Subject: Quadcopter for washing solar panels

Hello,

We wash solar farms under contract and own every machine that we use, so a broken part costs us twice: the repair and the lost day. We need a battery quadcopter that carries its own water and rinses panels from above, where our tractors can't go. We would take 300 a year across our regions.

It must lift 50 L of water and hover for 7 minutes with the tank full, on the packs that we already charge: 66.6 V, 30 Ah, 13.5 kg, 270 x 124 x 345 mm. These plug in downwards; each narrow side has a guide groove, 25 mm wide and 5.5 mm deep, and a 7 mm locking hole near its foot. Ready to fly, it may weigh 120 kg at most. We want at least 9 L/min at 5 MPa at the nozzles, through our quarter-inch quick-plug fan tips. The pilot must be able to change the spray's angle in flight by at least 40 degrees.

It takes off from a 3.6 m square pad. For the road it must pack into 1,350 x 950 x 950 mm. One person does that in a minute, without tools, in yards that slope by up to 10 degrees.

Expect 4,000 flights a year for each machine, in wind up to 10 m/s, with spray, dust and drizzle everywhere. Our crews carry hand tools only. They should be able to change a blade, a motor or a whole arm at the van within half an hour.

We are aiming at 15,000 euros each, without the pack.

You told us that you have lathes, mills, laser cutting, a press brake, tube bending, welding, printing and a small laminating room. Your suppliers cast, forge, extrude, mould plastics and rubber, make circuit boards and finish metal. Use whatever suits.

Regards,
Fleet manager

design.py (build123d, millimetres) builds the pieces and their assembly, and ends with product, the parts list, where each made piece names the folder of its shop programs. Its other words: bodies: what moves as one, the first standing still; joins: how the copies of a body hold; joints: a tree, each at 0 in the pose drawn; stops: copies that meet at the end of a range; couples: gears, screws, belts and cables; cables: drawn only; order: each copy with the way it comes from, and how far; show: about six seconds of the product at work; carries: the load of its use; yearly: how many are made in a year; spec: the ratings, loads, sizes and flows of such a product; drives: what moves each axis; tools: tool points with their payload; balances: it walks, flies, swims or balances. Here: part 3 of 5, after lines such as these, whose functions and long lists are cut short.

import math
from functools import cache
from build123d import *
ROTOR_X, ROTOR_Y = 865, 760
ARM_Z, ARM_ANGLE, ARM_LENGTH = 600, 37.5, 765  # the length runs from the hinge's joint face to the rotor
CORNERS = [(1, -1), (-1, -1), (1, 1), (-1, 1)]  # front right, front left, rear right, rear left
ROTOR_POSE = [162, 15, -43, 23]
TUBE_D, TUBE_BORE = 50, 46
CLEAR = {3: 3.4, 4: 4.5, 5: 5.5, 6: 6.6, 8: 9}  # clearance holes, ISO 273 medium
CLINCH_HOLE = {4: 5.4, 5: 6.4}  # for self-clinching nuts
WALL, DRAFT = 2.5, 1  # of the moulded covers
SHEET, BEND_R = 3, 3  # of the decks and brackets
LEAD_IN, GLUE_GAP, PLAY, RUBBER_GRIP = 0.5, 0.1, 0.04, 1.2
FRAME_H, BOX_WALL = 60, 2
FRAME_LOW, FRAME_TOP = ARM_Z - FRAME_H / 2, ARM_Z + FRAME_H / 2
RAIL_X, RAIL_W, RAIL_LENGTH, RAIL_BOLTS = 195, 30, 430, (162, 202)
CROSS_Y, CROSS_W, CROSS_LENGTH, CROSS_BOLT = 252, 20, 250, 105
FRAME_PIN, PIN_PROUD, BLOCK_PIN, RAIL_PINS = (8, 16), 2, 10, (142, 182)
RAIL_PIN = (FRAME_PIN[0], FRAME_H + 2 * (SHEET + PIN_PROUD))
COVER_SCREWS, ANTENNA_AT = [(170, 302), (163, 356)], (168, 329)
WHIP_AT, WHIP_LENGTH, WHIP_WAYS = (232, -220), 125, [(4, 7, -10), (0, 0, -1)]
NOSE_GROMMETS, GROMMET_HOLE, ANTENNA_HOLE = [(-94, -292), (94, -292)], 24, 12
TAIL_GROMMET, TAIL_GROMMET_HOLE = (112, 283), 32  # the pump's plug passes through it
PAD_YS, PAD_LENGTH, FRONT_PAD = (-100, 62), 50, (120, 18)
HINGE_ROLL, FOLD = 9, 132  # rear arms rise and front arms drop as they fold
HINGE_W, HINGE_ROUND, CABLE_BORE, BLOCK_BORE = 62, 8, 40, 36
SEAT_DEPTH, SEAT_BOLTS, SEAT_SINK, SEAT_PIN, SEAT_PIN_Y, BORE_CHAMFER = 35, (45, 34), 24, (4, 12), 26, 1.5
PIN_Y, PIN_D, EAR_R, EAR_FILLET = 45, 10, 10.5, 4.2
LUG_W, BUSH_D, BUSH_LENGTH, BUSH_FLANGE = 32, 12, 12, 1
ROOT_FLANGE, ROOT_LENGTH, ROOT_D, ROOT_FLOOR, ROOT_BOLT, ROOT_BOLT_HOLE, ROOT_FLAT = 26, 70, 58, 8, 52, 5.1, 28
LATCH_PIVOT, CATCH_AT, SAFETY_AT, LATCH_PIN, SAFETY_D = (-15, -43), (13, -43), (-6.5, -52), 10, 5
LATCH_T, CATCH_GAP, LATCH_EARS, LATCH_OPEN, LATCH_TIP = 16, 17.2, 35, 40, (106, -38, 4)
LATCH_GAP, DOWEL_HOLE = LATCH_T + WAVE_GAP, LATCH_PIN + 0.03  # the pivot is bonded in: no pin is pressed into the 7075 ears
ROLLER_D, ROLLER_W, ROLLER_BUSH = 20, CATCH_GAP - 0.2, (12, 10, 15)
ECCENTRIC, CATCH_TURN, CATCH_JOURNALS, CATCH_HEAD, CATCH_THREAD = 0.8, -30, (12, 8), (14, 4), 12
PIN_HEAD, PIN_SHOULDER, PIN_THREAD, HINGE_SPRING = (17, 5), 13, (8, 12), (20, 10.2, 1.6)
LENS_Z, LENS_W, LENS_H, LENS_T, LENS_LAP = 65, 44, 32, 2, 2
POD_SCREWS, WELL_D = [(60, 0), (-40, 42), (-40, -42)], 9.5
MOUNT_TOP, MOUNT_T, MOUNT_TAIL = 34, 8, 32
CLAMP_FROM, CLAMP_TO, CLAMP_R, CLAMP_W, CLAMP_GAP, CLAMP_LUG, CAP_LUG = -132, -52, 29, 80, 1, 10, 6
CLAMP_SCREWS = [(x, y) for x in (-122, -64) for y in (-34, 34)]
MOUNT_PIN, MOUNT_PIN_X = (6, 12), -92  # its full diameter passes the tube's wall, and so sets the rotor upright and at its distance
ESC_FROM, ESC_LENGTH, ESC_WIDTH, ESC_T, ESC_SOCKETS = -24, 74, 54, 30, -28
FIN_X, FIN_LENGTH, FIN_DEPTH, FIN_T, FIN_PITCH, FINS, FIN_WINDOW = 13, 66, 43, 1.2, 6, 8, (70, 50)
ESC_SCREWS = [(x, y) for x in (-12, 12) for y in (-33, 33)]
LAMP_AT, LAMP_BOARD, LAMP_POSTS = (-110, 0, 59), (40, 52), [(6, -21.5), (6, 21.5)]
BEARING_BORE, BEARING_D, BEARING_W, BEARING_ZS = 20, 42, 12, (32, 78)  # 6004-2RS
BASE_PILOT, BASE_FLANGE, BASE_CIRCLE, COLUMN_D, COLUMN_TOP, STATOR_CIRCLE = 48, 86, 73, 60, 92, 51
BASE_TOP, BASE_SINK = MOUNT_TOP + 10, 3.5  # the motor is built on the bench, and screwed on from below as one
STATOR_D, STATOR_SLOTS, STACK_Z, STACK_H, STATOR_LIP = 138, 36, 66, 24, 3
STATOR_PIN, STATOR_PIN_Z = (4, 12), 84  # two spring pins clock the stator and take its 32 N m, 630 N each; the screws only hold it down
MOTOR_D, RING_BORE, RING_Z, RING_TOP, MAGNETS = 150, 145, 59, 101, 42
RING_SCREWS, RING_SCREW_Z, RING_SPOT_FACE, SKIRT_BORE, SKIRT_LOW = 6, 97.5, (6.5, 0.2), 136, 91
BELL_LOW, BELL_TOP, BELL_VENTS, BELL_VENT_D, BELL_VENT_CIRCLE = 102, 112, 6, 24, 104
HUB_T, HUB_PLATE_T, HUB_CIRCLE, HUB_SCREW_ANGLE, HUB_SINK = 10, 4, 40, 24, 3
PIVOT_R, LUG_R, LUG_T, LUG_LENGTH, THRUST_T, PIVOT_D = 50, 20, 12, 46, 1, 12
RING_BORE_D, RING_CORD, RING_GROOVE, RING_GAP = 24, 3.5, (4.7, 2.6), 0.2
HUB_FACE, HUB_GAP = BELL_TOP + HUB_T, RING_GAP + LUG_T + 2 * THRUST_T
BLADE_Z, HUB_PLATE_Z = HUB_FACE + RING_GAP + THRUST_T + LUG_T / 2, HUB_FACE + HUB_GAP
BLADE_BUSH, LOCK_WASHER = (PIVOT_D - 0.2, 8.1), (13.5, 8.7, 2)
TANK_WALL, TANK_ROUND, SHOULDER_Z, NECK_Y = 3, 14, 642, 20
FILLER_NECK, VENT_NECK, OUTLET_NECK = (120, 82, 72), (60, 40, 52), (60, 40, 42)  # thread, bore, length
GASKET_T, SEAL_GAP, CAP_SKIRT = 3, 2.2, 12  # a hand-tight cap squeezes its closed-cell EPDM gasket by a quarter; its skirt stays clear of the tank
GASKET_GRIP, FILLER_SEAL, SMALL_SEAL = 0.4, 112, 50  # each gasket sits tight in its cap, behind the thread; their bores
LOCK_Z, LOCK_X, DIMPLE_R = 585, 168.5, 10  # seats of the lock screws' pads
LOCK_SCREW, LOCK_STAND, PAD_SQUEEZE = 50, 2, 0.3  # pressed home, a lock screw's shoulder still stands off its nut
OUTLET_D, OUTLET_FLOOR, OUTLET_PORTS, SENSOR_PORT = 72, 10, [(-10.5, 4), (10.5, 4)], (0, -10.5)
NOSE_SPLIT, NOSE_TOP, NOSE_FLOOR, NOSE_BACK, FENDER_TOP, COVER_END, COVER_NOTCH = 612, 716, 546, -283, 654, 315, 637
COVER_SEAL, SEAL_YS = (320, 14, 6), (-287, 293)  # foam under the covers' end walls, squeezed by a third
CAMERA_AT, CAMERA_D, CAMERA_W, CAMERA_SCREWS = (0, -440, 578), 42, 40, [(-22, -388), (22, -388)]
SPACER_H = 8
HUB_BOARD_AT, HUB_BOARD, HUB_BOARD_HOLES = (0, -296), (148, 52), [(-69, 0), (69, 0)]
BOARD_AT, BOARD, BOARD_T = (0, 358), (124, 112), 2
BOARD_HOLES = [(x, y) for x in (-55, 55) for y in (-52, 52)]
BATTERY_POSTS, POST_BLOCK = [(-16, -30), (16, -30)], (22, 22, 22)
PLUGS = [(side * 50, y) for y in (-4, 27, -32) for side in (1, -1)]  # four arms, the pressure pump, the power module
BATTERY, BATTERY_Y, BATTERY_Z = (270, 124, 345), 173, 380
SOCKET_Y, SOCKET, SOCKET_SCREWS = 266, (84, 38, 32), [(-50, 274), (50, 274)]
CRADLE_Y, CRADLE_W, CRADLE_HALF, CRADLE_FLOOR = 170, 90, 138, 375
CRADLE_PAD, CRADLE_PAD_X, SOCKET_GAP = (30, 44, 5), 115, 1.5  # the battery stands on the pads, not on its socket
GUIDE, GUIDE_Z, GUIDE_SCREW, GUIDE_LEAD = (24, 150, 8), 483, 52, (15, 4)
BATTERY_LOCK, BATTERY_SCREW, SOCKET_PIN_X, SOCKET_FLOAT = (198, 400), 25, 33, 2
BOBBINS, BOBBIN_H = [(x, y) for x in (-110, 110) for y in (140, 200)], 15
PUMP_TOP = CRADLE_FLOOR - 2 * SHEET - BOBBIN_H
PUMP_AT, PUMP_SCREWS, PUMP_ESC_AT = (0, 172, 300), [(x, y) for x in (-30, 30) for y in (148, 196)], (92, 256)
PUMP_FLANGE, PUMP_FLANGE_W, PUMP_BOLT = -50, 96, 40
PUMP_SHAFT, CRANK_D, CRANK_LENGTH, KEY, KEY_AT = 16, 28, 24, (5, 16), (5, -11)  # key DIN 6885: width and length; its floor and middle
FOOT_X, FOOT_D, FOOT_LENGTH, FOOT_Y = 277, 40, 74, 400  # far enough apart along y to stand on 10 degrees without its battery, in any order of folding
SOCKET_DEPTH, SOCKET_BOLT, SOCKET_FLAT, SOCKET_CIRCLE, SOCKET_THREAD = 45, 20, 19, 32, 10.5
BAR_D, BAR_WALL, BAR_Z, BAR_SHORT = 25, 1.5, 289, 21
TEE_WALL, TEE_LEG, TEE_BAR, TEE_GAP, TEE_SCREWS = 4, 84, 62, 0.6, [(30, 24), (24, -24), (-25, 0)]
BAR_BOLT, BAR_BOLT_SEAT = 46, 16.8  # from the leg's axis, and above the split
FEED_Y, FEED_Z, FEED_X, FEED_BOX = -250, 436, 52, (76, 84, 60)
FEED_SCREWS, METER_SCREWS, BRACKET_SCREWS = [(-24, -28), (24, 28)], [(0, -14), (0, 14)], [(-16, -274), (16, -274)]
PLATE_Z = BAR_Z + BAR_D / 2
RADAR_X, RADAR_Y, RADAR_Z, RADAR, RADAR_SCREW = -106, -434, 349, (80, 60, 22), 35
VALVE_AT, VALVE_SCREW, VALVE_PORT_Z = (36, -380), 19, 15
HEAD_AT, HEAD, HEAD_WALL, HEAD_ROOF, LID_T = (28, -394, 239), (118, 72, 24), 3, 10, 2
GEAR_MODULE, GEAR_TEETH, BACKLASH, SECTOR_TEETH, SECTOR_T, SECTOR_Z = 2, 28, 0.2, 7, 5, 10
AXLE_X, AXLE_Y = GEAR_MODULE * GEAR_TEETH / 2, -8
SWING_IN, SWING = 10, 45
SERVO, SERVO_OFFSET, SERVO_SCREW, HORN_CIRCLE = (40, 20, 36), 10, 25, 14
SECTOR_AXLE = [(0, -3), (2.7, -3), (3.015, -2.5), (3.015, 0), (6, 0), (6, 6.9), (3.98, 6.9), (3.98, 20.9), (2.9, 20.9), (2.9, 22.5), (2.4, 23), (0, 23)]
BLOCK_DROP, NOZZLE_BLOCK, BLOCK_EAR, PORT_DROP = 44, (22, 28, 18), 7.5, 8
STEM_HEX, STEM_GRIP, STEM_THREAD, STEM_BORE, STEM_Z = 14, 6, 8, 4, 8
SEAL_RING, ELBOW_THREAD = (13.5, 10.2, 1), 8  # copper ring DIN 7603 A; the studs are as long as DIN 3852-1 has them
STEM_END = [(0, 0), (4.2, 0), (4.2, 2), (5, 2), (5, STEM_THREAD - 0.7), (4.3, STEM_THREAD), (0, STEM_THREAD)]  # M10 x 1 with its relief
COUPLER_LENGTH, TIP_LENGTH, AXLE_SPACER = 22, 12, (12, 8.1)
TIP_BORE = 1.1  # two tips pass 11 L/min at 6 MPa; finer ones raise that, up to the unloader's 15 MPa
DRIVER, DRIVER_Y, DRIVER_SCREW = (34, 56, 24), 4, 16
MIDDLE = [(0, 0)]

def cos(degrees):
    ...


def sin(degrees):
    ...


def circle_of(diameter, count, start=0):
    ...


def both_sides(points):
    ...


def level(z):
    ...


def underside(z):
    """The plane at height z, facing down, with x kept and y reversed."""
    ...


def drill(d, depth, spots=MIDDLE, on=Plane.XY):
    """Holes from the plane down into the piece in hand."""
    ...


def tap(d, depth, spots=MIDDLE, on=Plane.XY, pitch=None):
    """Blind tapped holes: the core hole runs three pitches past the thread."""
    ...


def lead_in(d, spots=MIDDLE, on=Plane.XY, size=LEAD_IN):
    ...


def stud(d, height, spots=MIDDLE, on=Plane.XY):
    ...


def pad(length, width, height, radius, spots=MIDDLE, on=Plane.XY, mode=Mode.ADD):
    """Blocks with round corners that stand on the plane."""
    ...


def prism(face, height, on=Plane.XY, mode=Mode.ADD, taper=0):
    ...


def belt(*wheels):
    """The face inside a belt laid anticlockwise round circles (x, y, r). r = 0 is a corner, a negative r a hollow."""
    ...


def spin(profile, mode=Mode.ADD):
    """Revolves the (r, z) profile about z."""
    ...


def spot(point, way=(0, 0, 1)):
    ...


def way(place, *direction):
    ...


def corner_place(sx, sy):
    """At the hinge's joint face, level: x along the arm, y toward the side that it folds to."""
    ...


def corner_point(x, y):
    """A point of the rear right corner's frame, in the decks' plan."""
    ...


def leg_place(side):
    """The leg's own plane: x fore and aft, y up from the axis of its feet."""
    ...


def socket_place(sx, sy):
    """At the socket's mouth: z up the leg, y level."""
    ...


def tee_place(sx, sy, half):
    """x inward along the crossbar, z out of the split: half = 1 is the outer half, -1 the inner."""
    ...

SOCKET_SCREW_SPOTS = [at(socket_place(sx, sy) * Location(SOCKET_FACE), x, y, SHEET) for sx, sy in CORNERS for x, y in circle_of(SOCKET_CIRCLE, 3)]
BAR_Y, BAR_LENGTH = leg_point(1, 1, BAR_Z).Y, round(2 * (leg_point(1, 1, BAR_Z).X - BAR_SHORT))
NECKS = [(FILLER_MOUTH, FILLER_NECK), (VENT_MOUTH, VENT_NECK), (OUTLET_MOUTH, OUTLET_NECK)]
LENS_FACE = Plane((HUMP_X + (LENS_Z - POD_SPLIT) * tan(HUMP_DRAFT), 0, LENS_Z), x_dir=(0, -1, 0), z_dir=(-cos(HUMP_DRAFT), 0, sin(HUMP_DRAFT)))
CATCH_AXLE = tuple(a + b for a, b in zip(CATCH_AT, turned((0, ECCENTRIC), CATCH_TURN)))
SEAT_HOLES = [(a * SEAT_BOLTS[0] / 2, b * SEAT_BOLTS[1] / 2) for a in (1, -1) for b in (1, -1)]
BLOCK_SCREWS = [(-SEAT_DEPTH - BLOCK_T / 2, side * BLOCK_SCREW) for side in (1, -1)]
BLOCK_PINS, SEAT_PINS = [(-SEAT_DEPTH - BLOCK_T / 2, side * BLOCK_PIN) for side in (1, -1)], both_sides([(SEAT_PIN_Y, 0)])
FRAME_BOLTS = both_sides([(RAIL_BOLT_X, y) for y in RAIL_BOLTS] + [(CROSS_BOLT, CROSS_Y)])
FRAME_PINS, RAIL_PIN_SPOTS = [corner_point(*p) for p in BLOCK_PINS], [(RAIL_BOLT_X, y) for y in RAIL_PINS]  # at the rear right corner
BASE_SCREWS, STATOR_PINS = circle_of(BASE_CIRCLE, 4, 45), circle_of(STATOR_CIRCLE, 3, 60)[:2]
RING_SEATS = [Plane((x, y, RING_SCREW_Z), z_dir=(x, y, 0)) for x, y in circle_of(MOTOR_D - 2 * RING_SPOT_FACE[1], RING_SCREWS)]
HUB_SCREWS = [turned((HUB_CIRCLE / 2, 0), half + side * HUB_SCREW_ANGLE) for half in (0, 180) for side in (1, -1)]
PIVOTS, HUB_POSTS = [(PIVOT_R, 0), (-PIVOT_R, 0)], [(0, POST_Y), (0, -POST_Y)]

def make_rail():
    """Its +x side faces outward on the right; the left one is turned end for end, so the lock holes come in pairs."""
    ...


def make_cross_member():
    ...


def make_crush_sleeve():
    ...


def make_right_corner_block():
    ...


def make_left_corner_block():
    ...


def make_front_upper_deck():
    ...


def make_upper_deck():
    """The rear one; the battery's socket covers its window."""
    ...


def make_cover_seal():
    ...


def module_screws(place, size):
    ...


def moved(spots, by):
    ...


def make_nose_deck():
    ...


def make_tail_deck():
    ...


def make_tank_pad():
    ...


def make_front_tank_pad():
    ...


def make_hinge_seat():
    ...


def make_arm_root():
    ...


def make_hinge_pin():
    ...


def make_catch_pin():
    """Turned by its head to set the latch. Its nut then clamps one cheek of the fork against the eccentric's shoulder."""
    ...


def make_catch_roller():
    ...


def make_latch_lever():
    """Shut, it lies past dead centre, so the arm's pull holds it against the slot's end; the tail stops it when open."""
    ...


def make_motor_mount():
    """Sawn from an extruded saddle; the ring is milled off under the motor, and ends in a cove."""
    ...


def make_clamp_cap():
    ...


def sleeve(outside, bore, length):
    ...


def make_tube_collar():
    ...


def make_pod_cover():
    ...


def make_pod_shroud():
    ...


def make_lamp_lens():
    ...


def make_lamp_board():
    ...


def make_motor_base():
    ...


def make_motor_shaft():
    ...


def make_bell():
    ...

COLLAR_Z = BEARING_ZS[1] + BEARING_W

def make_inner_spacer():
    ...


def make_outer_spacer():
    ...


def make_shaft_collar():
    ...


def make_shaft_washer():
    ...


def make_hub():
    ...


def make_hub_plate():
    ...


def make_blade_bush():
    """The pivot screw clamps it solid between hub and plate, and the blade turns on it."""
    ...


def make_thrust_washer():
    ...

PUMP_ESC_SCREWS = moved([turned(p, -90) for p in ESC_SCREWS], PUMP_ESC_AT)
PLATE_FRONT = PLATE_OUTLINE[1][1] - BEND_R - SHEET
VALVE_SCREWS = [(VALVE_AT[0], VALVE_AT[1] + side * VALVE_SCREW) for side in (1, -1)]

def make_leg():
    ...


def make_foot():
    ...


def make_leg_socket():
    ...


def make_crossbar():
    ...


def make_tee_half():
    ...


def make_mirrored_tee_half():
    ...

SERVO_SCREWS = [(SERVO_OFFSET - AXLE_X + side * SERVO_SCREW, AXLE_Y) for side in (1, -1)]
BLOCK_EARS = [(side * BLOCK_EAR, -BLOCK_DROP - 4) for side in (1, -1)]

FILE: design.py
def make_sector_axle():
    with BuildPart() as axle:
        spin(SECTOR_AXLE)
    return axle.part


def make_axle_spacer():
    return sleeve(*AXLE_SPACER, HEAD[2] - SECTOR_Z - SECTOR_T - 0.2)


STEM_FACE = Plane((0, -BLOCK_DROP - NOZZLE_BLOCK[1], STEM_Z), x_dir=(1, 0, 0), z_dir=(0, -1, 0))
PORT_FACE = Plane((0, -BLOCK_DROP - PORT_DROP, NOZZLE_BLOCK[2]))


def make_nozzle_block():
    """On the sector's origin. Water enters at the front and leaves below."""
    width, length, depth = NOZZLE_BLOCK
    with BuildPart() as block:
        pad(width, length, depth, 2, [(0, -BLOCK_DROP - length / 2)])
        tap(10, STEM_THREAD + 0.5, on=STEM_FACE, pitch=1)
        tap(8, ELBOW_THREAD + 1.5, on=PORT_FACE, pitch=1)
        drill(STEM_BORE, length - PORT_DROP, on=STEM_FACE)
        tap(3, 6, [(x, -y) for x, y in BLOCK_EARS], underside(0))
    return block.part


def make_nozzle_stem():
    with BuildPart() as stem:
        with BuildSketch():
            RegularPolygon(STEM_HEX / 2, 6, major_radius=False)
        extrude(amount=-STEM_GRIP)
        spin(STEM_END)
        spin([(r, -STEM_GRIP - z) for r, z in STEM_END])
        drill(STEM_BORE, STEM_GRIP + 2 * STEM_THREAD, on=level(STEM_THREAD))
    return stem.part


# ---------------------------------------------------------------- Standard parts
STANDARD = {
    "Frame bolt": "ISO4762 M5x75", "Cradle bolt": "ISO4762 M5x80", "Frame nut": "ISO7040 M5", "Block screw": "ISO7380 M6x16", "Socket screw": "ISO7380 M5x12",
    "Leg bolt": "ISO4762 M5x45", "Leg nut": "ISO7040 M5", "Tee screw": "ISO4762 M4x16", "Tee nut": "ISO10511 M4",
    "Crossbar bolt": "ISO4762 M4x40", "Crossbar nut": "ISO10511 M4",
    "Seat screw": "ISO4762 M6x25", "Hinge nut": "ISO7040 M8", "Latch pivot": "ISO2338 10x35", "Catch nut": "ISO7040 M8", "Latch washer": "DIN137 M10",
    "Root bolt": "ISO4762 M5x65", "Root nut": "ISO7040 M5", "Clamp screw": "ISO4762 M5x16", "Base screw": "ISO7380 M6x14", "Stator screw": "ISO7380 M4x10",
    "Ring screw": "ISO7380 M3x8", "Shaft screw": "ISO7380 M8x16", "Controller screw": "ISO4762 M4x10", "Lamp screw": "ISO7380 M3x8", "Pod screw": "TAPPING 4.2x25",
    "Hub screw": "ISO4762 M5x16", "Hub plate screw": "ISO7380 M5x12", "Blade screw": "ISO4762 M8x30",
    "Clinch nut": "CLINCH M4", "Large clinch nut": "CLINCH M5", "Whip nut": "ISO4035 M6",
    "Cover screw": "ISO7380 M4x8", "Chin screw": "TAPPING 3.5x13", "Bezel screw": "ISO7380 M3x10", "Bezel nut": "ISO10511 M3", "Antenna nut": "ISO4035 M8",
    "Module screw": "ISO7380 M3x6", "Board screw": "ISO7380 M3x14", "Battery socket screw": "ISO7380 M4x10",
    "Guide screw": "ISO7380 M3x10", "Bobbin screw": "ISO7380 M5x8", "Pump screw": "ISO7380 M6x12", "Pump motor screw": "ISO4762 M5x16", "Pump controller screw": "ISO4762 M4x8",
    "Bracket screw": "ISO7380 M5x8", "Feed screw": "ISO7380 M4x10", "Saddle screw": "ISO7380 M4x12", "Radar screw": "ISO7380 M3x6", "Valve screw": "ISO4762 M4x10",
    "Post screw": "ISO4762 M5x35", "Lid screw": "ISO7380 M3x8", "Axle cover screw": "ISO7380 M3x5", "Servo screw": "ISO7380 M3x6", "Horn screw": "ISO7380 M3x10", "Nozzle block screw": "ISO7380 M3x10", "Driver screw": "ISO4762 M3x35",
}
SCREW_HEADS = {  # diameter, height and key size
    "ISO4762": {3: (5.5, 3, 2.5), 4: (7, 4, 3), 5: (8.5, 5, 4), 6: (10, 6, 5), 8: (13, 8, 6)},
    "ISO7380": {3: (5.7, 1.65, 2), 4: (7.6, 2.2, 2.5), 5: (9.5, 2.75, 3), 6: (10.5, 3.3, 4), 8: (14, 4.4, 5)},
    "TAPPING": {3.5: (6.6, 2.9, 2.5), 4.2: (8, 3.5, 3)},
}
NUTS = {"ISO10511 M3": (5.5, 2.4, 4), "ISO10511 M4": (7, 3.2, 5), "ISO7040 M5": (8, 4.7, 6.2), "ISO10511 M6": (10, 5.2, 7), "ISO7040 M8": (13, 6.8, 9.2),
        "ISO4035 M6": (10, 3, 3), "ISO4035 M8": (13, 4, 4)}  # across flats, heights of hexagon and whole


def hexagon(across, height, on=Plane.XY, mode=Mode.ADD):
    with BuildSketch(on) as flats:
        RegularPolygon(across / 2, 6, major_radius=False)
    extrude(flats.sketch, amount=height, mode=mode)


@cache
def catalogue(name):
    norm, size = name.split()
    d, length = (float(v) for v in (size.lstrip("M").split("x") + ["0"])[:2])
    with BuildPart() as part:
        if norm in SCREW_HEADS:
            head, high, key = SCREW_HEADS[norm][d]
            crown = [(head / 2, high * 0.9), (head * 0.45, high)] if norm == "ISO4762" else [(head / 2, high * 0.15), (head * 0.42, high * 0.6), (key * 0.62, high)]
            spin([(0, -length), (d * 0.38, -length), (d / 2, 0.5 - length), (d / 2, 0), (head / 2, 0), *crown, (0, high)])
            hexagon(key, high / 2, level(high / 2), Mode.SUBTRACT)
        elif name in NUTS:
            across, flat, high = NUTS[name]
            hexagon(across, flat)
            stud(across - 0.6, high)
            drill(d, high, on=level(high))
        elif norm == "ISO2338":
            spin([(0, 0), (0.4 * d, 0), (d / 2, d / 10), (d / 2, length - d / 10), (0.4 * d, length), (0, length)])
        elif norm == "DIN137":
            add(sleeve(2 * d, d + 0.5, 0.5))
        else:
            body, shank = {4: 7.9, 5: 8.7}[d] / 2, CLINCH_HOLE[d] / 2
            spin([(d / 2, 2), (body, 2), (body, 0), (shank, 0), (shank, -0.9), (d / 2, -0.9)])
    return part.part


def copies(piece, places):
    """A copy of the piece, or of the standard part of that name, at each place."""
    shape = catalogue(STANDARD[piece]) if isinstance(piece, str) else piece
    return [place * shape for place in places]


def bearing_ring(seat, race):
    edge = seat / 2 + math.copysign(0.6, race - seat)
    with BuildPart() as ring:
        spin([(race / 2, 0), (edge, 0), (seat / 2, 0.6), (seat / 2, BEARING_W - 0.6), (edge, BEARING_W), (race / 2, BEARING_W)])
    return ring.part


def make_bearing_inner_ring():
    return bearing_ring(BEARING_BORE, 27)


def make_bearing_outer_ring():
    return bearing_ring(BEARING_D, 27.2)


def make_friction_ring():
    with BuildPart() as ring:
        Torus((RING_BORE_D + RING_CORD) / 2, RING_CORD / 2)
    return ring.part


def make_hinge_bush():
    with BuildPart() as bush:
        spin([(PIN_D / 2, BUSH_FLANGE), (9, BUSH_FLANGE), (9, 0), (BUSH_D / 2, 0), (BUSH_D / 2, BUSH_FLANGE - BUSH_LENGTH), (PIN_D / 2, BUSH_FLANGE - BUSH_LENGTH)])
    return bush.part


def make_safety_pin():
    r, tip = (SAFETY_D - PLAY) / 2, -LATCH_EARS - 4
    with BuildPart() as pin:
        spin([(0, tip), (r - 0.6, tip), (r, tip + 1), (r, 0), (4.5, 0), (4.5, 2), (3, 4), (3, 7), (5, 9), (5, 11), (2, 11), (2, 13), (0, 13)])
    return pin.part


def spring_pin(d, length):
    """ISO 8752 as fitted, with its slot shut and the longest chamfers that it is sold with."""
    r, bore, lead = d / 2, 0.3 * d, d / 4
    with BuildPart() as pin:
        spin([(bore, 0), (r - lead / 4, 0), (r, lead), (r, length - lead), (r - lead / 4, length), (bore, length)])
    return pin.part


LOCK_TIP = RAIL_X + RAIL_W / 2 + 1 + LOCK_STAND - LOCK_SCREW


def make_lock_pad():
    """Origin at the tip of its screw."""
    centre = LOCK_X - LOCK_TIP - PAD_SQUEEZE
    with BuildPart() as cap:
        with Locations((0, 0, centre)):
            Sphere(DIMPLE_R)
        split(bisect_by=level(centre), keep=Keep.BOTTOM)
        drill(6, centre, on=level(centre))
    return cap.part

def make_rivet_nut():
    with BuildPart() as nut:
        spin([(3, 1), (6.5, 1), (6.5, 0), (4.5, 0), (4.5, -13), (3, -13)])
    return nut.part


def thumb_screw(length):
    with BuildPart() as screw:
        spin([(0, -length), (2.4, -length), (3, 0.6 - length), (3, 0), (6, 0), (6, 10), (12, 10), (12, 15), (0, 15)])
    return screw.part


def make_grommet(hole):
    with BuildPart() as grommet:
        r = hole / 2
        spin([(r - 3, -2), (r + 1.5, -2), (r + 1.5, 0), (r, 0), (r, SHEET), (r + 3, SHEET), (r + 3, SHEET + 2), (r - 3, SHEET + 2)])
    return grommet.part


def make_lamp_post():
    high = LAMP_AT[2] - MOUNT_TOP
    with BuildPart() as post:
        hexagon(5.5, high)
        stud(3, 6, on=level(-6))
        drill(3, 7, on=level(high))
    return post.part


def make_bobbin():
    with BuildPart() as bobbin:
        stud(20, BOBBIN_H)
        drill(5, 6, on=level(BOBBIN_H))
        drill(5, 6, on=underside(0))
    return bobbin.part


TUBE_LENGTH = ARM_LENGTH + CLAMP_TO - ROOT_FLOOR


def make_arm_tube():
    with BuildPart() as tube:
        stud(TUBE_D, TUBE_LENGTH, on=Plane.YZ)
        drill(TUBE_BORE, TUBE_LENGTH, on=Plane.YZ.offset(TUBE_LENGTH))
        drill(ROOT_BOLT_HOLE, TUBE_D + 2, [(ROOT_BOLT - ROOT_FLOOR, 0)], level(TUBE_D / 2 + 1))
        for roll in (HINGE_ROLL, 180 - HINGE_ROLL):  # for the mount's pin on a right and on a left arm
            drill(MOUNT_PIN[0] + PLAY, TUBE_D / 2, on=Plane((ARM_LENGTH + MOUNT_PIN_X - ROOT_FLOOR, 0, 0), z_dir=(0, -sin(roll), cos(roll))).offset(TUBE_D / 2 + 1))
    return tube.part


def make_stator():
    top, lip = STACK_Z + STACK_H, COLUMN_TOP + STATOR_LIP
    with BuildPart() as stator:
        spin([(19.5, COLUMN_TOP), (30, COLUMN_TOP), (30, 72), (33, 72), (33, 76), (46, 76), (46, STACK_Z), (51, STACK_Z), (51, top), (46, top), (46, 80), (33, 80), (33, lip), (19.5, lip)])
        with Locations((0, 0, STACK_Z + STACK_H / 2)), PolarLocations(STATOR_D / 2 - 10, STATOR_SLOTS):
            Box(19.8, 4.6, STACK_H - 0.4)
        with Locations((0, 0, STACK_Z + STACK_H / 2)), PolarLocations(STATOR_D / 2 - 9.5, STATOR_SLOTS):
            Box(14, 8.4, STACK_H + 10)
        drill(CLEAR[4], STATOR_LIP, circle_of(STATOR_CIRCLE, 3), level(lip))
        drill(STATOR_PIN[0], STATOR_LIP, STATOR_PINS, level(lip))
    return stator.part


def make_magnet_ring():
    with BuildPart() as ring:
        spin([(RING_BORE / 2, RING_Z), (MOTOR_D / 2, RING_Z), (MOTOR_D / 2, 76), (MOTOR_D / 2 - 0.6, 77), (MOTOR_D / 2, 78), (MOTOR_D / 2, RING_TOP), (RING_BORE / 2 + LEAD_IN, RING_TOP), (RING_BORE / 2, RING_TOP - LEAD_IN)])
        with Locations((0, 0, STACK_Z + STACK_H / 2)), PolarLocations(RING_BORE / 2 - 1.2, MAGNETS):
            Box(3, 8.6, STACK_H)
        for seat in RING_SEATS:
            drill(CLEAR[3], MOTOR_D - RING_BORE, on=seat)
            drill(*RING_SPOT_FACE, on=seat.offset(RING_SPOT_FACE[1]))
    return ring.part


def controller(fin_depth):
    """Its mounting face is at z = 0. Supply, phases, bus and lamp all plug into the block at its inboard end."""
    with BuildPart() as case:
        pad(ESC_LENGTH, ESC_WIDTH, ESC_T, 2, [(ESC_FROM + ESC_LENGTH / 2, 0)], level(-ESC_T))
        pad(36, 76, 3, 4, on=level(-3))
        pad(2 * (ESC_FROM - ESC_SOCKETS), ESC_WIDTH - 10, ESC_T - 5, 1, [(ESC_FROM, 0)], level(1 - ESC_T))
        pad(FIN_LENGTH, FIN_T, fin_depth, 0, [(FIN_X, FIN_PITCH * (k - (FINS - 1) / 2)) for k in range(FINS)], level(-ESC_T - fin_depth))
        drill(CLEAR[4], 3, ESC_SCREWS)
        drill(20, 3)
    return case.part


def module(size, ports, ears=True):
    """A sealed box with keyed sockets on top."""
    length, width, height = size
    with BuildPart() as case:
        pad(length, width, height, 4)
        pad(8, 6, 4, 1, ports, level(height))
        if ears:
            pad(length + 16, 10, 3, 3)
            drill(CLEAR[3], 3, module_screws((0, 0), size), level(3))
    return case.part


CONTROLLER_PORTS = [(-8, 16), (28, 14), (28, -14), (-28, -14), (0, -16), (8, 16)]
POWER_PORTS = [(-22, 10), (22, 10), (-8, 10), (8, 10), (22, -6)]
RADIO_PORTS = [(-22, 0), (20, 10), (0, 10)]
RTK_PORTS = SUPPLY_PORTS = [(-12, 0), (12, 0)]


def power_plug(size):
    with BuildPart() as plug:
        pad(*size, 2)
        pad(1, size[1], 1, 0, on=level(size[2] - 1), mode=Mode.SUBTRACT)
    return plug.part


def make_battery_post():
    with BuildPart() as post:
        pad(*POST_BLOCK, 1)
        hexagon(16, 6, level(POST_BLOCK[2]))
    return post.part


def make_rtk_antenna():
    with BuildPart() as antenna:
        spin([(0, -12), (4, -12), (4, 0), (14, 0), (14, 8), (13, 10), (13, 50), (10, 54), (0, 54)])
    return antenna.part


def make_whip_base():
    with BuildPart() as base:
        spin([(0, 7), (3, 7), (3, 0), (6, 0), (6, -12), (4, -14), (4, -22), (0, -22)])
        with Locations((0, 0, -22)):
            Sphere(6)
    return base.part


def make_whip():
    with BuildPart() as whip:
        spin([(0, 6), (2, 6), (4.5, 8), (4.5, 20), (3.2, WHIP_LENGTH - 2), (2, WHIP_LENGTH), (0, WHIP_LENGTH)])
    return whip.part


def make_camera_yoke():
    low, foot = FRAME_LOW - CAMERA_AT[2], CAMERA_SCREWS[0][1] - CAMERA_AT[1]
    with BuildPart() as yoke:
        pad(60, 18, 3, 2, [(0, foot - 2)], level(low))
        for x in (-30, CAMERA_W / 2 + 0.5):
            prism(belt((0, 0, 8), (foot - 9, low, 0), (foot - 9, low + 3, 0), (16, 6, 2)), 9.5, Plane.YZ.offset(x))
        drill(6.1, 60, on=Plane.YZ.offset(30))
        drill(CLEAR[3], 3, moved(CAMERA_SCREWS, (0, -CAMERA_AT[1])), level(low + 3))
        pad(8, 6, 7, 1, [(0, foot - 2)], level(low))
    return yoke.part


def make_camera():
    with BuildPart() as camera:
        stud(CAMERA_D, CAMERA_W, on=Plane.YZ.offset(-CAMERA_W / 2))
        stud(6, 58, on=Plane.YZ.offset(-29))
        drill(20, 4, on=Plane.XZ.offset(CAMERA_D / 2))
        stud(12, 2, on=Plane.XZ.offset(CAMERA_D / 2 - 4))
    return camera.part


def make_radar():
    length, width, height = RADAR
    with BuildPart() as radar:
        pad(length, width, 3, 6)
        pad(length - 18, width - 2, height, 6)
        chamfer(radar.edges().group_by(Axis.Z)[-1], 3)
        drill(CLEAR[3], 3, [(RADAR_SCREW, 0), (-RADAR_SCREW, 0)], level(3))
        pad(3.4, 9, 3, 1.6, [(a * RADAR_SCREW, b * 19) for a in (1, -1) for b in (1, -1)], mode=Mode.SUBTRACT)
        stud(9, 6, [(0, 10)], Plane.XZ.offset(width / 2 - 2))
    return radar.part


def make_battery():
    width, depth, height = BATTERY
    socket_top = FRAME_TOP + SHEET + SOCKET[2] + SOCKET_GAP - BATTERY_Z
    with BuildPart() as battery:
        pad(width, depth, height, 0)
        chamfer(battery.edges().filter_by(Axis.Z), 12)
        pad(96, 60, height - socket_top - 6, 6, [(0, SOCKET_Y - BATTERY_Y - 10)], level(socket_top))
        stud(8, 12, [(x, SOCKET_Y - BATTERY_Y) for x, _ in BATTERY_POSTS], level(socket_top - 12))
        pad(10, 6, 8, 1, [(0, SOCKET_Y - BATTERY_Y)], level(socket_top - 8))  # data contacts
        stud(6, 18, both_sides([(SOCKET_PIN_X, SOCKET_Y - BATTERY_Y)]), level(socket_top - 18))  # guide pins, which enter first
        pad(11, GUIDE[0] + 1, 200, 0, both_sides([(width / 2, CRADLE_Y - BATTERY_Y)]), mode=Mode.SUBTRACT)
        pad(140, 70, 36, 10, on=level(height - 36), mode=Mode.SUBTRACT)
        pad(144, 20, 12, 0, on=level(height - 12))  # handle
        drill(16, 2, [(100, 0)], level(height))  # main switch
        pad(6, 6, 150, 0, [(x, depth / 2) for x in range(-96, 97, 16)], level(20), Mode.SUBTRACT)
        for side in (1, -1):
            seat = width / 2 - (CRADLE_HALF + 13 + LOCK_STAND - BATTERY_SCREW)  # in the case's solid foot
            drill(7, seat, on=Plane((side * width / 2, BATTERY_LOCK[0] - BATTERY_Y, BATTERY_LOCK[1] - BATTERY_Z), z_dir=(side, 0, 0)))
            with BuildSketch(Plane.YZ.offset(side * width / 2)), Locations((0, height - 45)), GridLocations(20, 0, 4, 1):  # vents
                SlotOverall(30, 7, rotation=65)
            extrude(amount=-2 * side, mode=Mode.SUBTRACT)
    return battery.part


def make_battery_socket():
    """Its contact insert floats in the case; the funnels centre it on the battery's guide pins, so the contacts bear no side load."""
    top, pins = level(SOCKET[2]), both_sides([(SOCKET_PIN_X, 0)])
    with BuildPart() as socket:
        pad(*SOCKET, 4)
        pad(114, 14, 4, 4, [(0, SOCKET_SCREWS[0][1] - SOCKET_Y)])
        drill(CLEAR[4], 4, moved(SOCKET_SCREWS, (0, -SOCKET_Y)), level(4))
        drill(8.1, 14, [(x, 0) for x, _ in BATTERY_POSTS], top)
        lead_in(8.1, [(x, 0) for x, _ in BATTERY_POSTS], top)
        pad(10.4, 6.4, 9, 1, on=top.offset(-9), mode=Mode.SUBTRACT)
        drill(6.1, 20, pins, top)
        lead_in(6.1, pins, top, SOCKET_FLOAT + LEAD_IN)
    return socket.part


PUMP_BOLTS = [(a * PUMP_BOLT, b * PUMP_BOLT) for a in (1, -1) for b in (1, -1)]


def make_pressure_pump():
    """Origin on the crankshaft; the three-plunger head points to the rear."""
    half, top = PUMP_FLANGE_W / 2, PUMP_TOP - PUMP_AT[2]
    flange = Plane.YZ.offset(PUMP_FLANGE)
    with BuildPart() as pump:
        pad(PUMP_FLANGE_W, PUMP_FLANGE_W, 14, 8, on=flange)
        stud(84, 94, on=flange)
        pad(78, 64, 30, 6, on=level(top - 30))
        stud(24, 30, [(x, 0) for x in (-24, 2, 28)], Plane.XZ.offset(-60))
        pad(82, 34, 52, 5, [(2, 74)], level(-26))
        for x in (-24, 2, 28):
            hexagon(19, 7, Plane((x, 74, 26)))
        stud(20, 22, on=Plane((2, 90, 8), z_dir=(0, 1, 0)))  # unloader
        stud(13, 14, [(2, 74)], level(-40))  # inlet
        stud(14, 12, [(74, -12)], Plane.YZ.offset(43))  # outlet, M14 x 1.5
        drill(CRANK_D + 0.1, CRANK_LENGTH + 0.1, on=flange.offset(CRANK_LENGTH + 0.1))
        drill(5, 12, PUMP_BOLTS, flange.offset(12))
        drill(6, 11, moved(PUMP_SCREWS, (0, -PUMP_AT[1])), level(top))
    return pump.part


def key_shape(height, mode=Mode.ADD):
    """On the motor's origin: a round-ended key, or its seat in the shaft."""
    with BuildSketch(Plane.YZ.offset(KEY_AT[0])) as plan:
        with Locations((0, KEY_AT[1])):
            SlotOverall(KEY[1], KEY[0], rotation=90)
    extrude(plan.sketch, amount=height, mode=mode)


def make_pump_key():
    with BuildPart() as key:
        key_shape(KEY[0])
    return key.part


def make_pump_crank():
    """On the motor's origin: the hollow, keyed end of the pump's crankshaft."""
    with BuildPart() as crank:
        stud(CRANK_D, CRANK_LENGTH - 0.1, on=level(-CRANK_LENGTH))
        drill(PUMP_SHAFT, CRANK_LENGTH - 1)
        pad(2 * (KEY[0] + 0.3), KEY[0], CRANK_LENGTH - 1, 0, [(KEY_AT[0], 0)], level(1 - CRANK_LENGTH), Mode.SUBTRACT)
    return crank.part


def make_pump_stator():
    """Its flange is at z = 0, and the motor lies above."""
    with BuildPart() as stator:
        pad(PUMP_FLANGE_W, PUMP_FLANGE_W, 6, 8)
        stud(40, 14)
        stud(76, 40, on=level(14))
        drill(PUMP_SHAFT, 54, on=level(54))
        drill(CLEAR[5], 6, PUMP_BOLTS, level(6))
    return stator.part


def make_pump_rotor():
    r = (PUMP_SHAFT - PLAY) / 2
    with BuildPart() as rotor:
        spin([(0, -22), (r, -22), (r, 58), (38.5, 58), (38.5, 12), (43, 12), (43, 60), (39, 64), (0, 64)])
        key_shape(KEY[0], Mode.SUBTRACT)
        drill(14, 6, circle_of(50, 6), level(64))
    return rotor.part


FEED_PORT, METER_INLET = (FEED_BOX[0] / 2 + 18, 44, FEED_BOX[2] / 2), 8


def make_feed_pump():
    """Its back is at z = 0; the impeller's housing is on its +x side, with the inlet below and the outlet above."""
    width, height, depth = FEED_BOX
    side = Plane((width / 2, 0, depth / 2), z_dir=(1, 0, 0))
    with BuildPart() as pump:
        pad(width, height, depth, 6)
        chamfer(pump.edges().group_by(Axis.Z)[-1], 3)
        stud(5.5, 1.5, [(a * 28, b * 32) for a in (1, -1) for b in (1, -1)], level(depth))
        stud(44, 8, on=side)
        stud(56, 26, on=side.offset(6))
        stud(30, 46, on=side)
        hexagon(18, 58, side)
        stud(10, 2 * FEED_PORT[1], [FEED_PORT[::2]], Plane.XZ.offset(-FEED_PORT[1]))
        stud(16, 32, [FEED_PORT[::2]], Plane.XZ.offset(-32))  # the outlet's non-return valve
        drill(4, 9, FEED_SCREWS, level(9))
    return pump.part


def make_left_feed_pump():
    with BuildPart() as pump:
        add(mirror(make_feed_pump(), Plane.YZ, mode=Mode.PRIVATE))
    return pump.part


def make_flow_meter():
    middle = [(0, FEED_PORT[2])]
    with BuildPart() as meter:
        pad(14, 40, 24, 2)
        stud(26, 52, middle, Plane.XZ.offset(-26))
        stud(13, 44, middle, Plane.XZ)
        stud(10, 44, moved([(0, METER_INLET), (0, -METER_INLET)], middle[0]), Plane.XZ.offset(-44))
        drill(4, 9, METER_SCREWS, level(9))
    return meter.part


def make_valve():
    with BuildPart() as valve:
        pad(28, 48, 4, 4)
        pad(56, 26, 26, 3)
        pad(34, 28, 40, 4, on=level(26))
        hexagon(13, 4, level(66))
        stud(12, 72, [(0, VALVE_PORT_Z)], Plane.YZ.offset(-36))
        stud(14, 22, [(-19, VALVE_PORT_Z)], Plane.XZ.offset(-22))
        drill(CLEAR[4], 4, [(0, VALVE_SCREW), (0, -VALVE_SCREW)], level(4))
    return valve.part


def make_servo():
    """Origin on its output, in its mounting face."""
    length, width, height = SERVO
    with BuildPart() as servo:
        pad(length, width, height, 2, [(SERVO_OFFSET, 0)], level(-height))
        pad(2 * SERVO_SCREW + 8, width - 4, 3, 2, [(SERVO_OFFSET, 0)], level(-3))
        drill(CLEAR[3], 3, moved(SERVO_SCREWS, (AXLE_X, -AXLE_Y)))
        drill(8, 10)
    return servo.part


def make_servo_horn():
    with BuildPart() as horn:
        spin([(0, -9.9), (3.97, -9.9), (3.97, 4), (10, 4), (10, SECTOR_Z), (3.98, SECTOR_Z), (3.98, SECTOR_Z + 3), (0, SECTOR_Z + 3)])
        drill(3, SECTOR_Z - 4, circle_of(HORN_CIRCLE, 2, 90), level(SECTOR_Z))
    return horn.part


def make_head_driver():
    """Its back, which lies on the housing's flank, is at z = 0."""
    height, width, depth = DRIVER
    holes = [(side * DRIVER_SCREW, 0) for side in (1, -1)]
    with BuildPart() as driver:
        pad(width, depth, height, 3)
        drill(CLEAR[3], height, holes, level(height))
        drill(6.5, 3, holes, level(height))
    return driver.part


def make_coupler():
    with BuildPart() as coupler:
        spin([(5, 0), (8, 0), (8, -3), (9.5, -4), (9.5, -9), (8.7, -10), (8.7, -14), (9.5, -15), (9.5, -COUPLER_LENGTH), (5.9, -COUPLER_LENGTH), (5.9, -10), (2, -10), (2, -8), (5, -8)])
    return coupler.part


def make_fan_tip():
    with BuildPart() as tip:
        spin([(2, 12), (5.9, 12), (5.9, 0), (8, 0), (8, -4), (6.5, -5), (6.5, -TIP_LENGTH), (TIP_BORE / 2, -TIP_LENGTH), (TIP_BORE / 2, -8), (2, -6)])
        pad(14, 2, 2, 0, on=level(-TIP_LENGTH), mode=Mode.SUBTRACT)
    return tip.part


def elbow(thread, length, bore, barb):
    """A swivel elbow on the face z = 0, with its barb along +y."""
    body = thread + 3
    with BuildPart() as fitting:
        stud(thread, length, on=level(-length))
        stud(body, body + 3)
        stud(barb, 16, [(0, body / 2 + 2)], Plane.XZ.offset(-16))
        drill(bore, length + body / 2 + 4, on=level(body / 2 + 4))
        drill(bore - 0.5, 16, [(0, body / 2 + 2)], Plane.XZ.offset(0))
    return fitting.part


TANK_COUPLING = (8, 38, 52)  # from the elbow's axis: its sleeve's ends, and the end of its barb


def make_tank_coupling():
    """On its elbow's origin. Its latch lets it off the elbow, and both halves shut."""
    (near, far, end), axis = TANK_COUPLING, [(0, 9.5)]
    with BuildPart() as coupling:
        stud(18, far - near, axis, Plane.XZ.offset(-far))
        stud(10, end - near, axis, Plane.XZ.offset(-end))
        pad(10, 12, 4, 2, [(0, near + 10)], level(17))  # latch
        drill(10, 16 - near, axis, Plane.XZ.offset(-near))
        drill(7.5, end - near, axis, Plane.XZ.offset(-near))
    return coupling.part


def make_level_sensor():
    with BuildPart() as sensor:
        spin([(0, -18), (3, -14), (3, -OUTLET_FLOOR), (4, -OUTLET_FLOOR), (4, 0), (5.5, 0), (5.5, 8), (4, 8), (4, 10), (5, 10), (5, 22), (0, 22)])
    return sensor.part


def make_strainer():
    """Its flange is shut in between the neck and the cap's floor."""
    flange = SMALL_SEAL / 2 - 1
    with BuildPart() as strainer:
        spin([(19, 0), (flange, 0), (flange, 0.3 - SEAL_GAP), (19.8, 0.3 - SEAL_GAP), (19.8, -36), (0, -36), (0, -35.2), (19, -35.2)])
        with Locations((0, 0, -22)), PolarLocations(19, 10):
            Box(4, 7, 20, mode=Mode.SUBTRACT)
    return strainer.part


def make_filler_screen():
    r = FILLER_NECK[1] / 2
    with BuildPart() as screen:
        spin([(r - 1.5, 1.6), (r + 3, 1.6), (r + 3, 0), (r - 0.5, 0), (r - 10, -60), (0, -60), (0, -59), (r - 11, -59)])
        drill(16, 2, circle_of(40, 6), level(-58.5))
    return screen.part


# ---------------------------------------------------------------- Where everything stands
FLIP, ARMS = Rot(180, 0, 0), range(4)
CORNER_PLACES = [corner_place(sx, sy) for sx, sy in CORNERS]
HINGES = [place * Rot(-sx * HINGE_ROLL, 0, 0) for place, (sx, _) in zip(CORNER_PLACES, CORNERS)]
ARM_HEADINGS = [math.degrees(math.atan2(sy * sin(ARM_ANGLE), sx * cos(ARM_ANGLE))) for sx, sy in CORNERS]
PODS = [Pos(sx * ROTOR_X, sy * ROTOR_Y, ARM_Z) * Rot(0, 0, heading) for (sx, sy), heading in zip(CORNERS, ARM_HEADINGS)]
ROTORS = [Pos(pod.position) * Rot(0, 0, pose) for pod, pose in zip(PODS, ROTOR_POSE)]
BLADES = [rotor * Rot(0, 0, half) * Pos(PIVOT_R, 0, BLADE_Z) for rotor in ROTORS for half in (0, 180)]
SOCKETS = [socket_place(sx, sy) for sx, sy in CORNERS]
TEES = [tee_place(sx, sy, half) for sx, sy in CORNERS for half in (1, -1)]
TEE_HANDS = [1 if way(place, 0, 1, 0).Z > 0 else -1 for place in TEES]
RAILS = [Pos(RAIL_X, 0, ARM_Z), Pos(-RAIL_X, 0, ARM_Z) * Rot(0, 0, 180)]
UPPER_TOP, PLATE_TOP, BOARD_Z = FRAME_TOP + SHEET, PLATE_Z + SHEET, FRAME_LOW + SPACER_H
HEAD_PLACE = Location(Plane(HEAD_AT, x_dir=(1, 0, 0), z_dir=(0, -1, 0)))
SECTORS = [HEAD_PLACE * Pos(side * AXLE_X, AXLE_Y, SECTOR_Z) * Rot(0, 0, -side * SWING_IN) for side in (-1, 1)]
NOZZLE_BLOCKS = [place * Pos(0, 0, SECTOR_T) for place in SECTORS]
STEMS = [place * Location(STEM_FACE.offset(SEAL_RING[2])) * FLIP for place in NOZZLE_BLOCKS]
COUPLERS = [place * Pos(0, 0, -STEM_GRIP - SEAL_RING[2]) for place in STEMS]
UNIONS = [place * Location(PORT_FACE) * Rot(0, 0, angle) for place, angle in zip(NOZZLE_BLOCKS, (15, -65))]
DRIVER_PLACE = HEAD_PLACE * Location(Plane((-HEAD[0] / 2, DRIVER_Y, HEAD[2] / 2), x_dir=(0, 1, 0), z_dir=(-1, 0, 0)))
FEED_PLACE = Location(Plane((0, FEED_Y, FEED_Z), x_dir=(1, 0, 0), z_dir=(0, -1, 0)))
FEED_PUMPS = [FEED_PLACE * Pos(side * FEED_X, 0) for side in (1, -1)]
RADARS = [Location(Plane((RADAR_X, PLATE_FRONT, RADAR_Z), x_dir=(0, 0, 1), z_dir=(0, -1, 0))), Pos(RADAR_X, RADAR_Y, PLATE_Z) * FLIP]
PUMP_MOTOR = Pos(PUMP_AT) * Location(Plane((PUMP_FLANGE, 0, 0), x_dir=(0, 1, 0), z_dir=(-1, 0, 0)))
PUMP_ESC = Pos(*PUMP_ESC_AT, PUMP_TOP) * Rot(0, 0, -90)
FILLER, VENT, OUTLET = (Location(mouth) for mouth, _ in NECKS)
SUMP = OUTLET * Pos(0, 0, SEAL_GAP + OUTLET_FLOOR)
GUIDES = [Location(Plane((side * CRADLE_HALF, CRADLE_Y, GUIDE_Z), x_dir=(0, -side, 0), z_dir=(-side, 0, 0))) for side in (1, -1)]
TANK_LOCKS = [spot((side * (RAIL_X + RAIL_W / 2), NECK_Y, LOCK_Z), (side, 0, 0)) for side in (1, -1)]
BATTERY_LOCKS = [spot((side * CRADLE_HALF, *BATTERY_LOCK), (-side, 0, 0)) for side in (1, -1)]
WHIP_BASES = [Pos(x, y, FRAME_LOW - SHEET) for x, y in both_sides([WHIP_AT])]
ANTENNAS = [Pos(x, -y, FENDER_TOP) for x, y in both_sides([ANTENNA_AT])]
BOARD_PLACES = [(HUB_BOARD_AT, HUB_BOARD_HOLES, 1.6), (BOARD_AT, BOARD_HOLES, BOARD_T)]


def from_above(spots, z, places=(Pos(),)):
    return [place * Pos(x, y, z) for place in places for x, y in spots]


def from_below(spots, z, places=(Pos(),)):
    return [place * FLIP for place in from_above(spots, z, places)]


def upright(centre, z):
    """On each hinge's pin direction, z above the middle, with the upper end uppermost."""
    return [hinge * Pos(*centre) * (FLIP if sx == sy else Pos()) * Pos(0, 0, z) for hinge, (sx, sy) in zip(HINGES, CORNERS)]


def tee_screw_places(z):
    return [place * Pos(x, hand * y, z) for place, hand in zip(TEES[::2], TEE_HANDS[::2]) for x, y in TEE_SCREWS]


if __name__ == "__main__":
    left_sector, right_sector = SECTORS
    bearing_places = [pod * Pos(0, 0, z) for pod in PODS for z in BEARING_ZS]
    block_screws = [(x, sy * y) for sy in (-1, 1) for x, y in both_sides([corner_point(*p) for p in BLOCK_SCREWS])]
    frame_bolts = [(x, sy * y) for sy in (-1, 1) for x, y in FRAME_BOLTS]
    cover_screws = [(x, sy * y) for sy in (-1, 1) for x, y in both_sides(COVER_SCREWS)]
    frame_pins, rail_pins = ([(sx * x, sy * y) for sx, sy in CORNERS for x, y in spots] for spots in (FRAME_PINS, RAIL_PIN_SPOTS))
    plugs = from_above(moved(PLUGS, BOARD_AT), BOARD_Z + BOARD_T)
    assembly = Compound(children=[
        Pos(0, 0, FRAME_LOW - SHEET) * make_nose_deck(),  # Nose deck-1
        Pos(0, 0, FRAME_LOW - SHEET) * make_tail_deck(),  # Tail deck-1
        Pos(0, 0, FRAME_TOP) * make_front_upper_deck(),  # Front upper deck-1
        Pos(0, 0, FRAME_TOP) * make_upper_deck(),  # Upper deck-1
        *copies(make_cover_seal(), from_above([(0, y) for y in SEAL_YS], UPPER_TOP)),  # Cover seal
        *copies(make_rail(), RAILS),  # Rail
        *copies(make_cross_member(), [Pos(0, sy * CROSS_Y, ARM_Z) * Rot(0, 0, 90) for sy in (-1, 1)]),  # Cross member
        *copies(make_right_corner_block(), CORNER_PLACES[::2]),  # Right corner block
        *copies(make_left_corner_block(), CORNER_PLACES[1::2]),  # Left corner block
        *copies("Block screw", from_below(block_screws, FRAME_LOW - SHEET) + from_above(block_screws, UPPER_TOP)),  # Block screw
        *copies(spring_pin(*FRAME_PIN), from_above(frame_pins, FRAME_LOW - SHEET - PIN_PROUD) + from_below(frame_pins, UPPER_TOP + PIN_PROUD)),  # Frame pin
        *copies(spring_pin(*RAIL_PIN), from_below(rail_pins, UPPER_TOP + PIN_PROUD)),  # Rail pin
        *copies(make_crush_sleeve(), from_above(frame_bolts, FRAME_LOW + BOX_WALL)),  # Crush sleeve
        *copies("Frame bolt", from_above([(x, y) for x, y in frame_bolts if y not in RAIL_BOLTS], UPPER_TOP)),  # Frame bolt
        *copies("Cradle bolt", from_above([(x, y) for x, y in frame_bolts if y in RAIL_BOLTS], UPPER_TOP)),  # Cradle bolt
        *copies("Frame nut", [Pos(x, y, FRAME_LOW - SHEET * (2 if y in RAIL_BOLTS else 1)) * FLIP for x, y in frame_bolts]),  # Frame nut
        *copies(make_tank_pad(), from_above(both_sides([(RAIL_X, y) for y in PAD_YS]), FRAME_TOP)),  # Tank pad
        Pos(0, -CROSS_Y, UPPER_TOP) * make_front_tank_pad(),  # Front tank pad-1
        *copies("Clinch nut", from_below(cover_screws + SOCKET_SCREWS, FRAME_TOP) + from_above(PUMP_ESC_SCREWS, PUMP_TOP + SHEET) + from_below(VALVE_SCREWS, PLATE_Z)),  # Clinch nut
        *copies("Large clinch nut", from_above(BRACKET_SCREWS, FRAME_LOW)),  # Large clinch nut
        *copies(make_rivet_nut(), TANK_LOCKS + BATTERY_LOCKS),  # Rivet nut
        *copies(thumb_screw(LOCK_SCREW), from_above(MIDDLE, 1 + LOCK_STAND, TANK_LOCKS)),  # Tank lock screw
        *copies(make_lock_pad(), from_above(MIDDLE, 1 + LOCK_STAND - LOCK_SCREW, TANK_LOCKS)),  # Lock pad
        *copies(thumb_screw(BATTERY_SCREW), from_below(MIDDLE, -13 - LOCK_STAND, BATTERY_LOCKS)),  # Battery lock screw
        *copies(make_grommet(GROMMET_HOLE), from_above(NOSE_GROMMETS, FRAME_LOW - SHEET)),  # Grommet
        Pos(*TAIL_GROMMET, FRAME_LOW - SHEET) * make_grommet(TAIL_GROMMET_HOLE),  # Large grommet-1
        *copies(make_grommet(ANTENNA_HOLE), [Pos(place.position.X, place.position.Y, FRAME_TOP) for place in ANTENNAS]),  # Small grommet

        *copies(make_leg(), [leg_place(1), leg_place(-1)]),  # Leg
        *copies(make_foot(), [spot((sx * FOOT_X, sy * (FOOT_Y - FOOT_LENGTH / 2), FOOT_D / 2), (0, sy, 0)) for sx, sy in CORNERS]),  # Foot
        *copies(make_leg_socket(), SOCKETS),  # Leg socket
        *copies("Socket screw", [Pos(p) for p in SOCKET_SCREW_SPOTS]),  # Socket screw
        *copies("Leg bolt", [place * spot((0, SOCKET_FLAT, SOCKET_BOLT), (0, 1, 0)) for place in SOCKETS]),  # Leg bolt
        *copies("Leg nut", [place * spot((0, -SOCKET_FLAT, SOCKET_BOLT), (0, -1, 0)) for place in SOCKETS]),  # Leg nut
        *copies(make_crossbar(), [Location(Plane((-BAR_LENGTH / 2, tee.position.Y, BAR_Z), x_dir=way(tee, 0, 0, 1), z_dir=(1, 0, 0))) for tee in TEES[::4]]),  # Crossbar
        *copies(make_tee_half(), [place for place, hand in zip(TEES, TEE_HANDS) if hand > 0]),  # Tee half
        *copies(make_mirrored_tee_half(), [place for place, hand in zip(TEES, TEE_HANDS) if hand < 0]),  # Mirrored tee half
        *copies("Tee screw", tee_screw_places(TEE_WALL + TEE_GAP / 2)),  # Tee screw
        *copies("Tee nut", [place * FLIP for place in tee_screw_places(-TEE_WALL - TEE_GAP / 2)]),  # Tee nut
        *copies("Crossbar bolt", from_above([(BAR_BOLT, 0)], BAR_BOLT_SEAT, TEES[::2])),  # Crossbar bolt
        *copies("Crossbar nut", from_above([(BAR_BOLT, 0)], BAR_BOLT_SEAT, TEES[1::2])),  # Crossbar nut

        *copies(make_hinge_seat(), HINGES),  # Hinge seat
        *copies("Seat screw", [hinge * spot((-SEAT_SINK, y, z), (1, 0, 0)) for hinge in HINGES for y, z in SEAT_HOLES]),  # Seat screw
        *copies(spring_pin(*SEAT_PIN), [hinge * spot((-SEAT_DEPTH - SEAT_PIN[1] / 2, y, z), (1, 0, 0)) for hinge in HINGES for y, z in SEAT_PINS]),  # Seat pin
        *copies(make_hinge_pin(), from_above([(0, PIN_Y)], 0, HINGES)),  # Hinge pin
        *copies(sleeve(*HINGE_SPRING), from_below([(0, PIN_Y)], -HINGE_W / 2, HINGES)),  # Hinge spring
        *copies("Hinge nut", from_below([(0, PIN_Y)], -HINGE_W / 2 - HINGE_SPRING[2], HINGES)),  # Hinge nut

        *copies(make_latch_lever(), from_above(MIDDLE, -LATCH_GAP / 2, HINGES)),  # Latch lever
        *copies("Latch washer", from_above([LATCH_PIVOT], LATCH_T - LATCH_GAP / 2 + 0.1, HINGES)),  # Latch washer
        *copies("Latch pivot", upright(LATCH_PIVOT, -LATCH_EARS / 2)),  # Latch pivot
        *copies(make_safety_pin(), upright(SAFETY_AT, LATCH_EARS / 2)),  # Safety pin
        *copies(make_arm_root(), HINGES),  # Arm root
        *copies(make_hinge_bush(), [hinge * Pos(0, PIN_Y) * turn * Pos(0, 0, LUG_W / 2) for hinge in HINGES for turn in (Pos(), FLIP)]),  # Hinge bush
        *copies(make_catch_pin(), [hinge * Pos(*CATCH_AXLE) * Rot(0, 0, CATCH_TURN) for hinge in HINGES]),  # Catch pin
        *copies(make_catch_roller(), from_above([CATCH_AT], -ROLLER_W / 2, HINGES)),  # Catch roller
        *copies(sleeve(*ROLLER_BUSH), from_above([CATCH_AT], -ROLLER_BUSH[2] / 2, HINGES)),  # Roller bush
        *copies("Catch nut", from_below([CATCH_AXLE], -LATCH_EARS / 2, HINGES)),  # Catch nut
        *copies(make_arm_tube(), [hinge * Pos(ROOT_FLOOR, 0) * (FLIP if sy > 0 else Pos()) for hinge, (_, sy) in zip(HINGES, CORNERS)]),  # Arm tube
        *copies("Root bolt", upright((ROOT_BOLT, 0), ROOT_FLAT)),  # Root bolt
        *copies("Root nut", [place * FLIP for place in upright((ROOT_BOLT, 0), -ROOT_FLAT)]),  # Root nut

        *copies(make_tube_collar(), [pod * spot((CLAMP_FROM, 0, 0), (-1, 0, 0)) for pod in PODS]),  # Tube collar
        *copies(make_motor_mount(), PODS),  # Motor mount
        *copies(spring_pin(*MOUNT_PIN), from_above([(MOUNT_PIN_X, 0)], TUBE_BORE / 2 - MOUNT_PIN[0] / 4, PODS)),  # Mount pin
        *copies(make_clamp_cap(), [pod * FLIP for pod in PODS]),  # Clamp cap
        *copies("Clamp screw", from_below(CLAMP_SCREWS, -CLAMP_GAP / 2 - CAP_LUG, PODS)),  # Clamp screw
        *copies(make_motor_base(), PODS),  # Motor base
        *copies("Base screw", from_below(BASE_SCREWS, MOUNT_TOP - MOUNT_T + BASE_SINK, PODS)),  # Base screw
        *copies(make_bearing_outer_ring(), bearing_places),  # Bearing outer ring
        *copies(make_outer_spacer(), from_above(MIDDLE, BEARING_ZS[0] + BEARING_W, PODS)),  # Outer spacer
        *copies(make_stator(), PODS),  # Stator
        *copies(spring_pin(*STATOR_PIN), from_above(STATOR_PINS, STATOR_PIN_Z, PODS)),  # Stator pin
        *copies("Stator screw", from_above(circle_of(STATOR_CIRCLE, 3), COLUMN_TOP + STATOR_LIP, PODS)),  # Stator screw
        *copies(controller(FIN_DEPTH), from_above(MIDDLE, MOUNT_TOP - MOUNT_T, PODS)),  # Speed controller
        *copies("Controller screw", from_below(ESC_SCREWS, MOUNT_TOP - MOUNT_T - 3, PODS)),  # Controller screw
        *copies(make_lamp_post(), from_above(moved(LAMP_POSTS, LAMP_AT), MOUNT_TOP, PODS)),  # Lamp post
        *copies(make_lamp_board(), [pod * Pos(LAMP_AT) for pod in PODS]),  # Lamp board
        *copies("Lamp screw", from_above(moved(LAMP_POSTS, LAMP_AT), LAMP_AT[2] + 1.6, PODS)),  # Lamp screw
        *copies(make_pod_shroud(), PODS),  # Pod shroud
        *copies(make_lamp_lens(), [pod * Location(LENS_FACE.offset(-WALL - LENS_T)) for pod in PODS]),  # Lamp lens
        *copies(make_pod_cover(), PODS),  # Pod cover
        *copies("Pod screw", from_below(POD_SCREWS, MOUNT_TOP - MOUNT_T - WALL, PODS)),  # Pod screw

        *copies(make_bearing_inner_ring(), bearing_places),  # Bearing inner ring
        *copies(make_inner_spacer(), from_above(MIDDLE, BEARING_ZS[0] + BEARING_W, ROTORS)),  # Inner spacer
        *copies(make_shaft_collar(), from_above(MIDDLE, COLLAR_Z, ROTORS)),  # Shaft collar
        *copies(make_motor_shaft(), ROTORS),  # Motor shaft
        *copies(make_shaft_washer(), from_above(MIDDLE, BEARING_ZS[0] - SHEET, ROTORS)),  # Shaft washer
        *copies("Shaft screw", from_below(MIDDLE, BEARING_ZS[0] - SHEET, ROTORS)),  # Shaft screw
        *copies(make_bell(), ROTORS),  # Bell
        *copies(make_magnet_ring(), ROTORS),  # Magnet ring
        *copies("Ring screw", [rotor * Location(seat) for rotor in ROTORS for seat in RING_SEATS]),  # Ring screw
        *copies(make_hub(), from_above(MIDDLE, BELL_TOP, ROTORS)),  # Hub
        *copies("Hub screw", from_above(HUB_SCREWS, HUB_FACE - HUB_SINK, ROTORS)),  # Hub screw
        *copies(make_hub_plate(), from_above(MIDDLE, HUB_PLATE_Z, ROTORS)),  # Hub plate
        *copies("Hub plate screw", from_above(HUB_POSTS, HUB_PLATE_Z + HUB_PLATE_T, ROTORS)),  # Hub plate screw
        *copies(make_blade_bush(), from_above(PIVOTS, HUB_FACE, ROTORS)),  # Blade bush
        *copies(make_thrust_washer(), [place * Pos(0, 0, z) for place in BLADES for z in (-LUG_T / 2 - THRUST_T, LUG_T / 2)]),  # Thrust washer
        *copies(make_friction_ring(), from_above(PIVOTS, HUB_FACE + (RING_GAP - RING_GROOVE[1]) / 2, ROTORS)),  # Friction ring
        *copies(sleeve(*LOCK_WASHER), from_above(PIVOTS, HUB_PLATE_Z + HUB_PLATE_T, ROTORS)),  # Lock washer
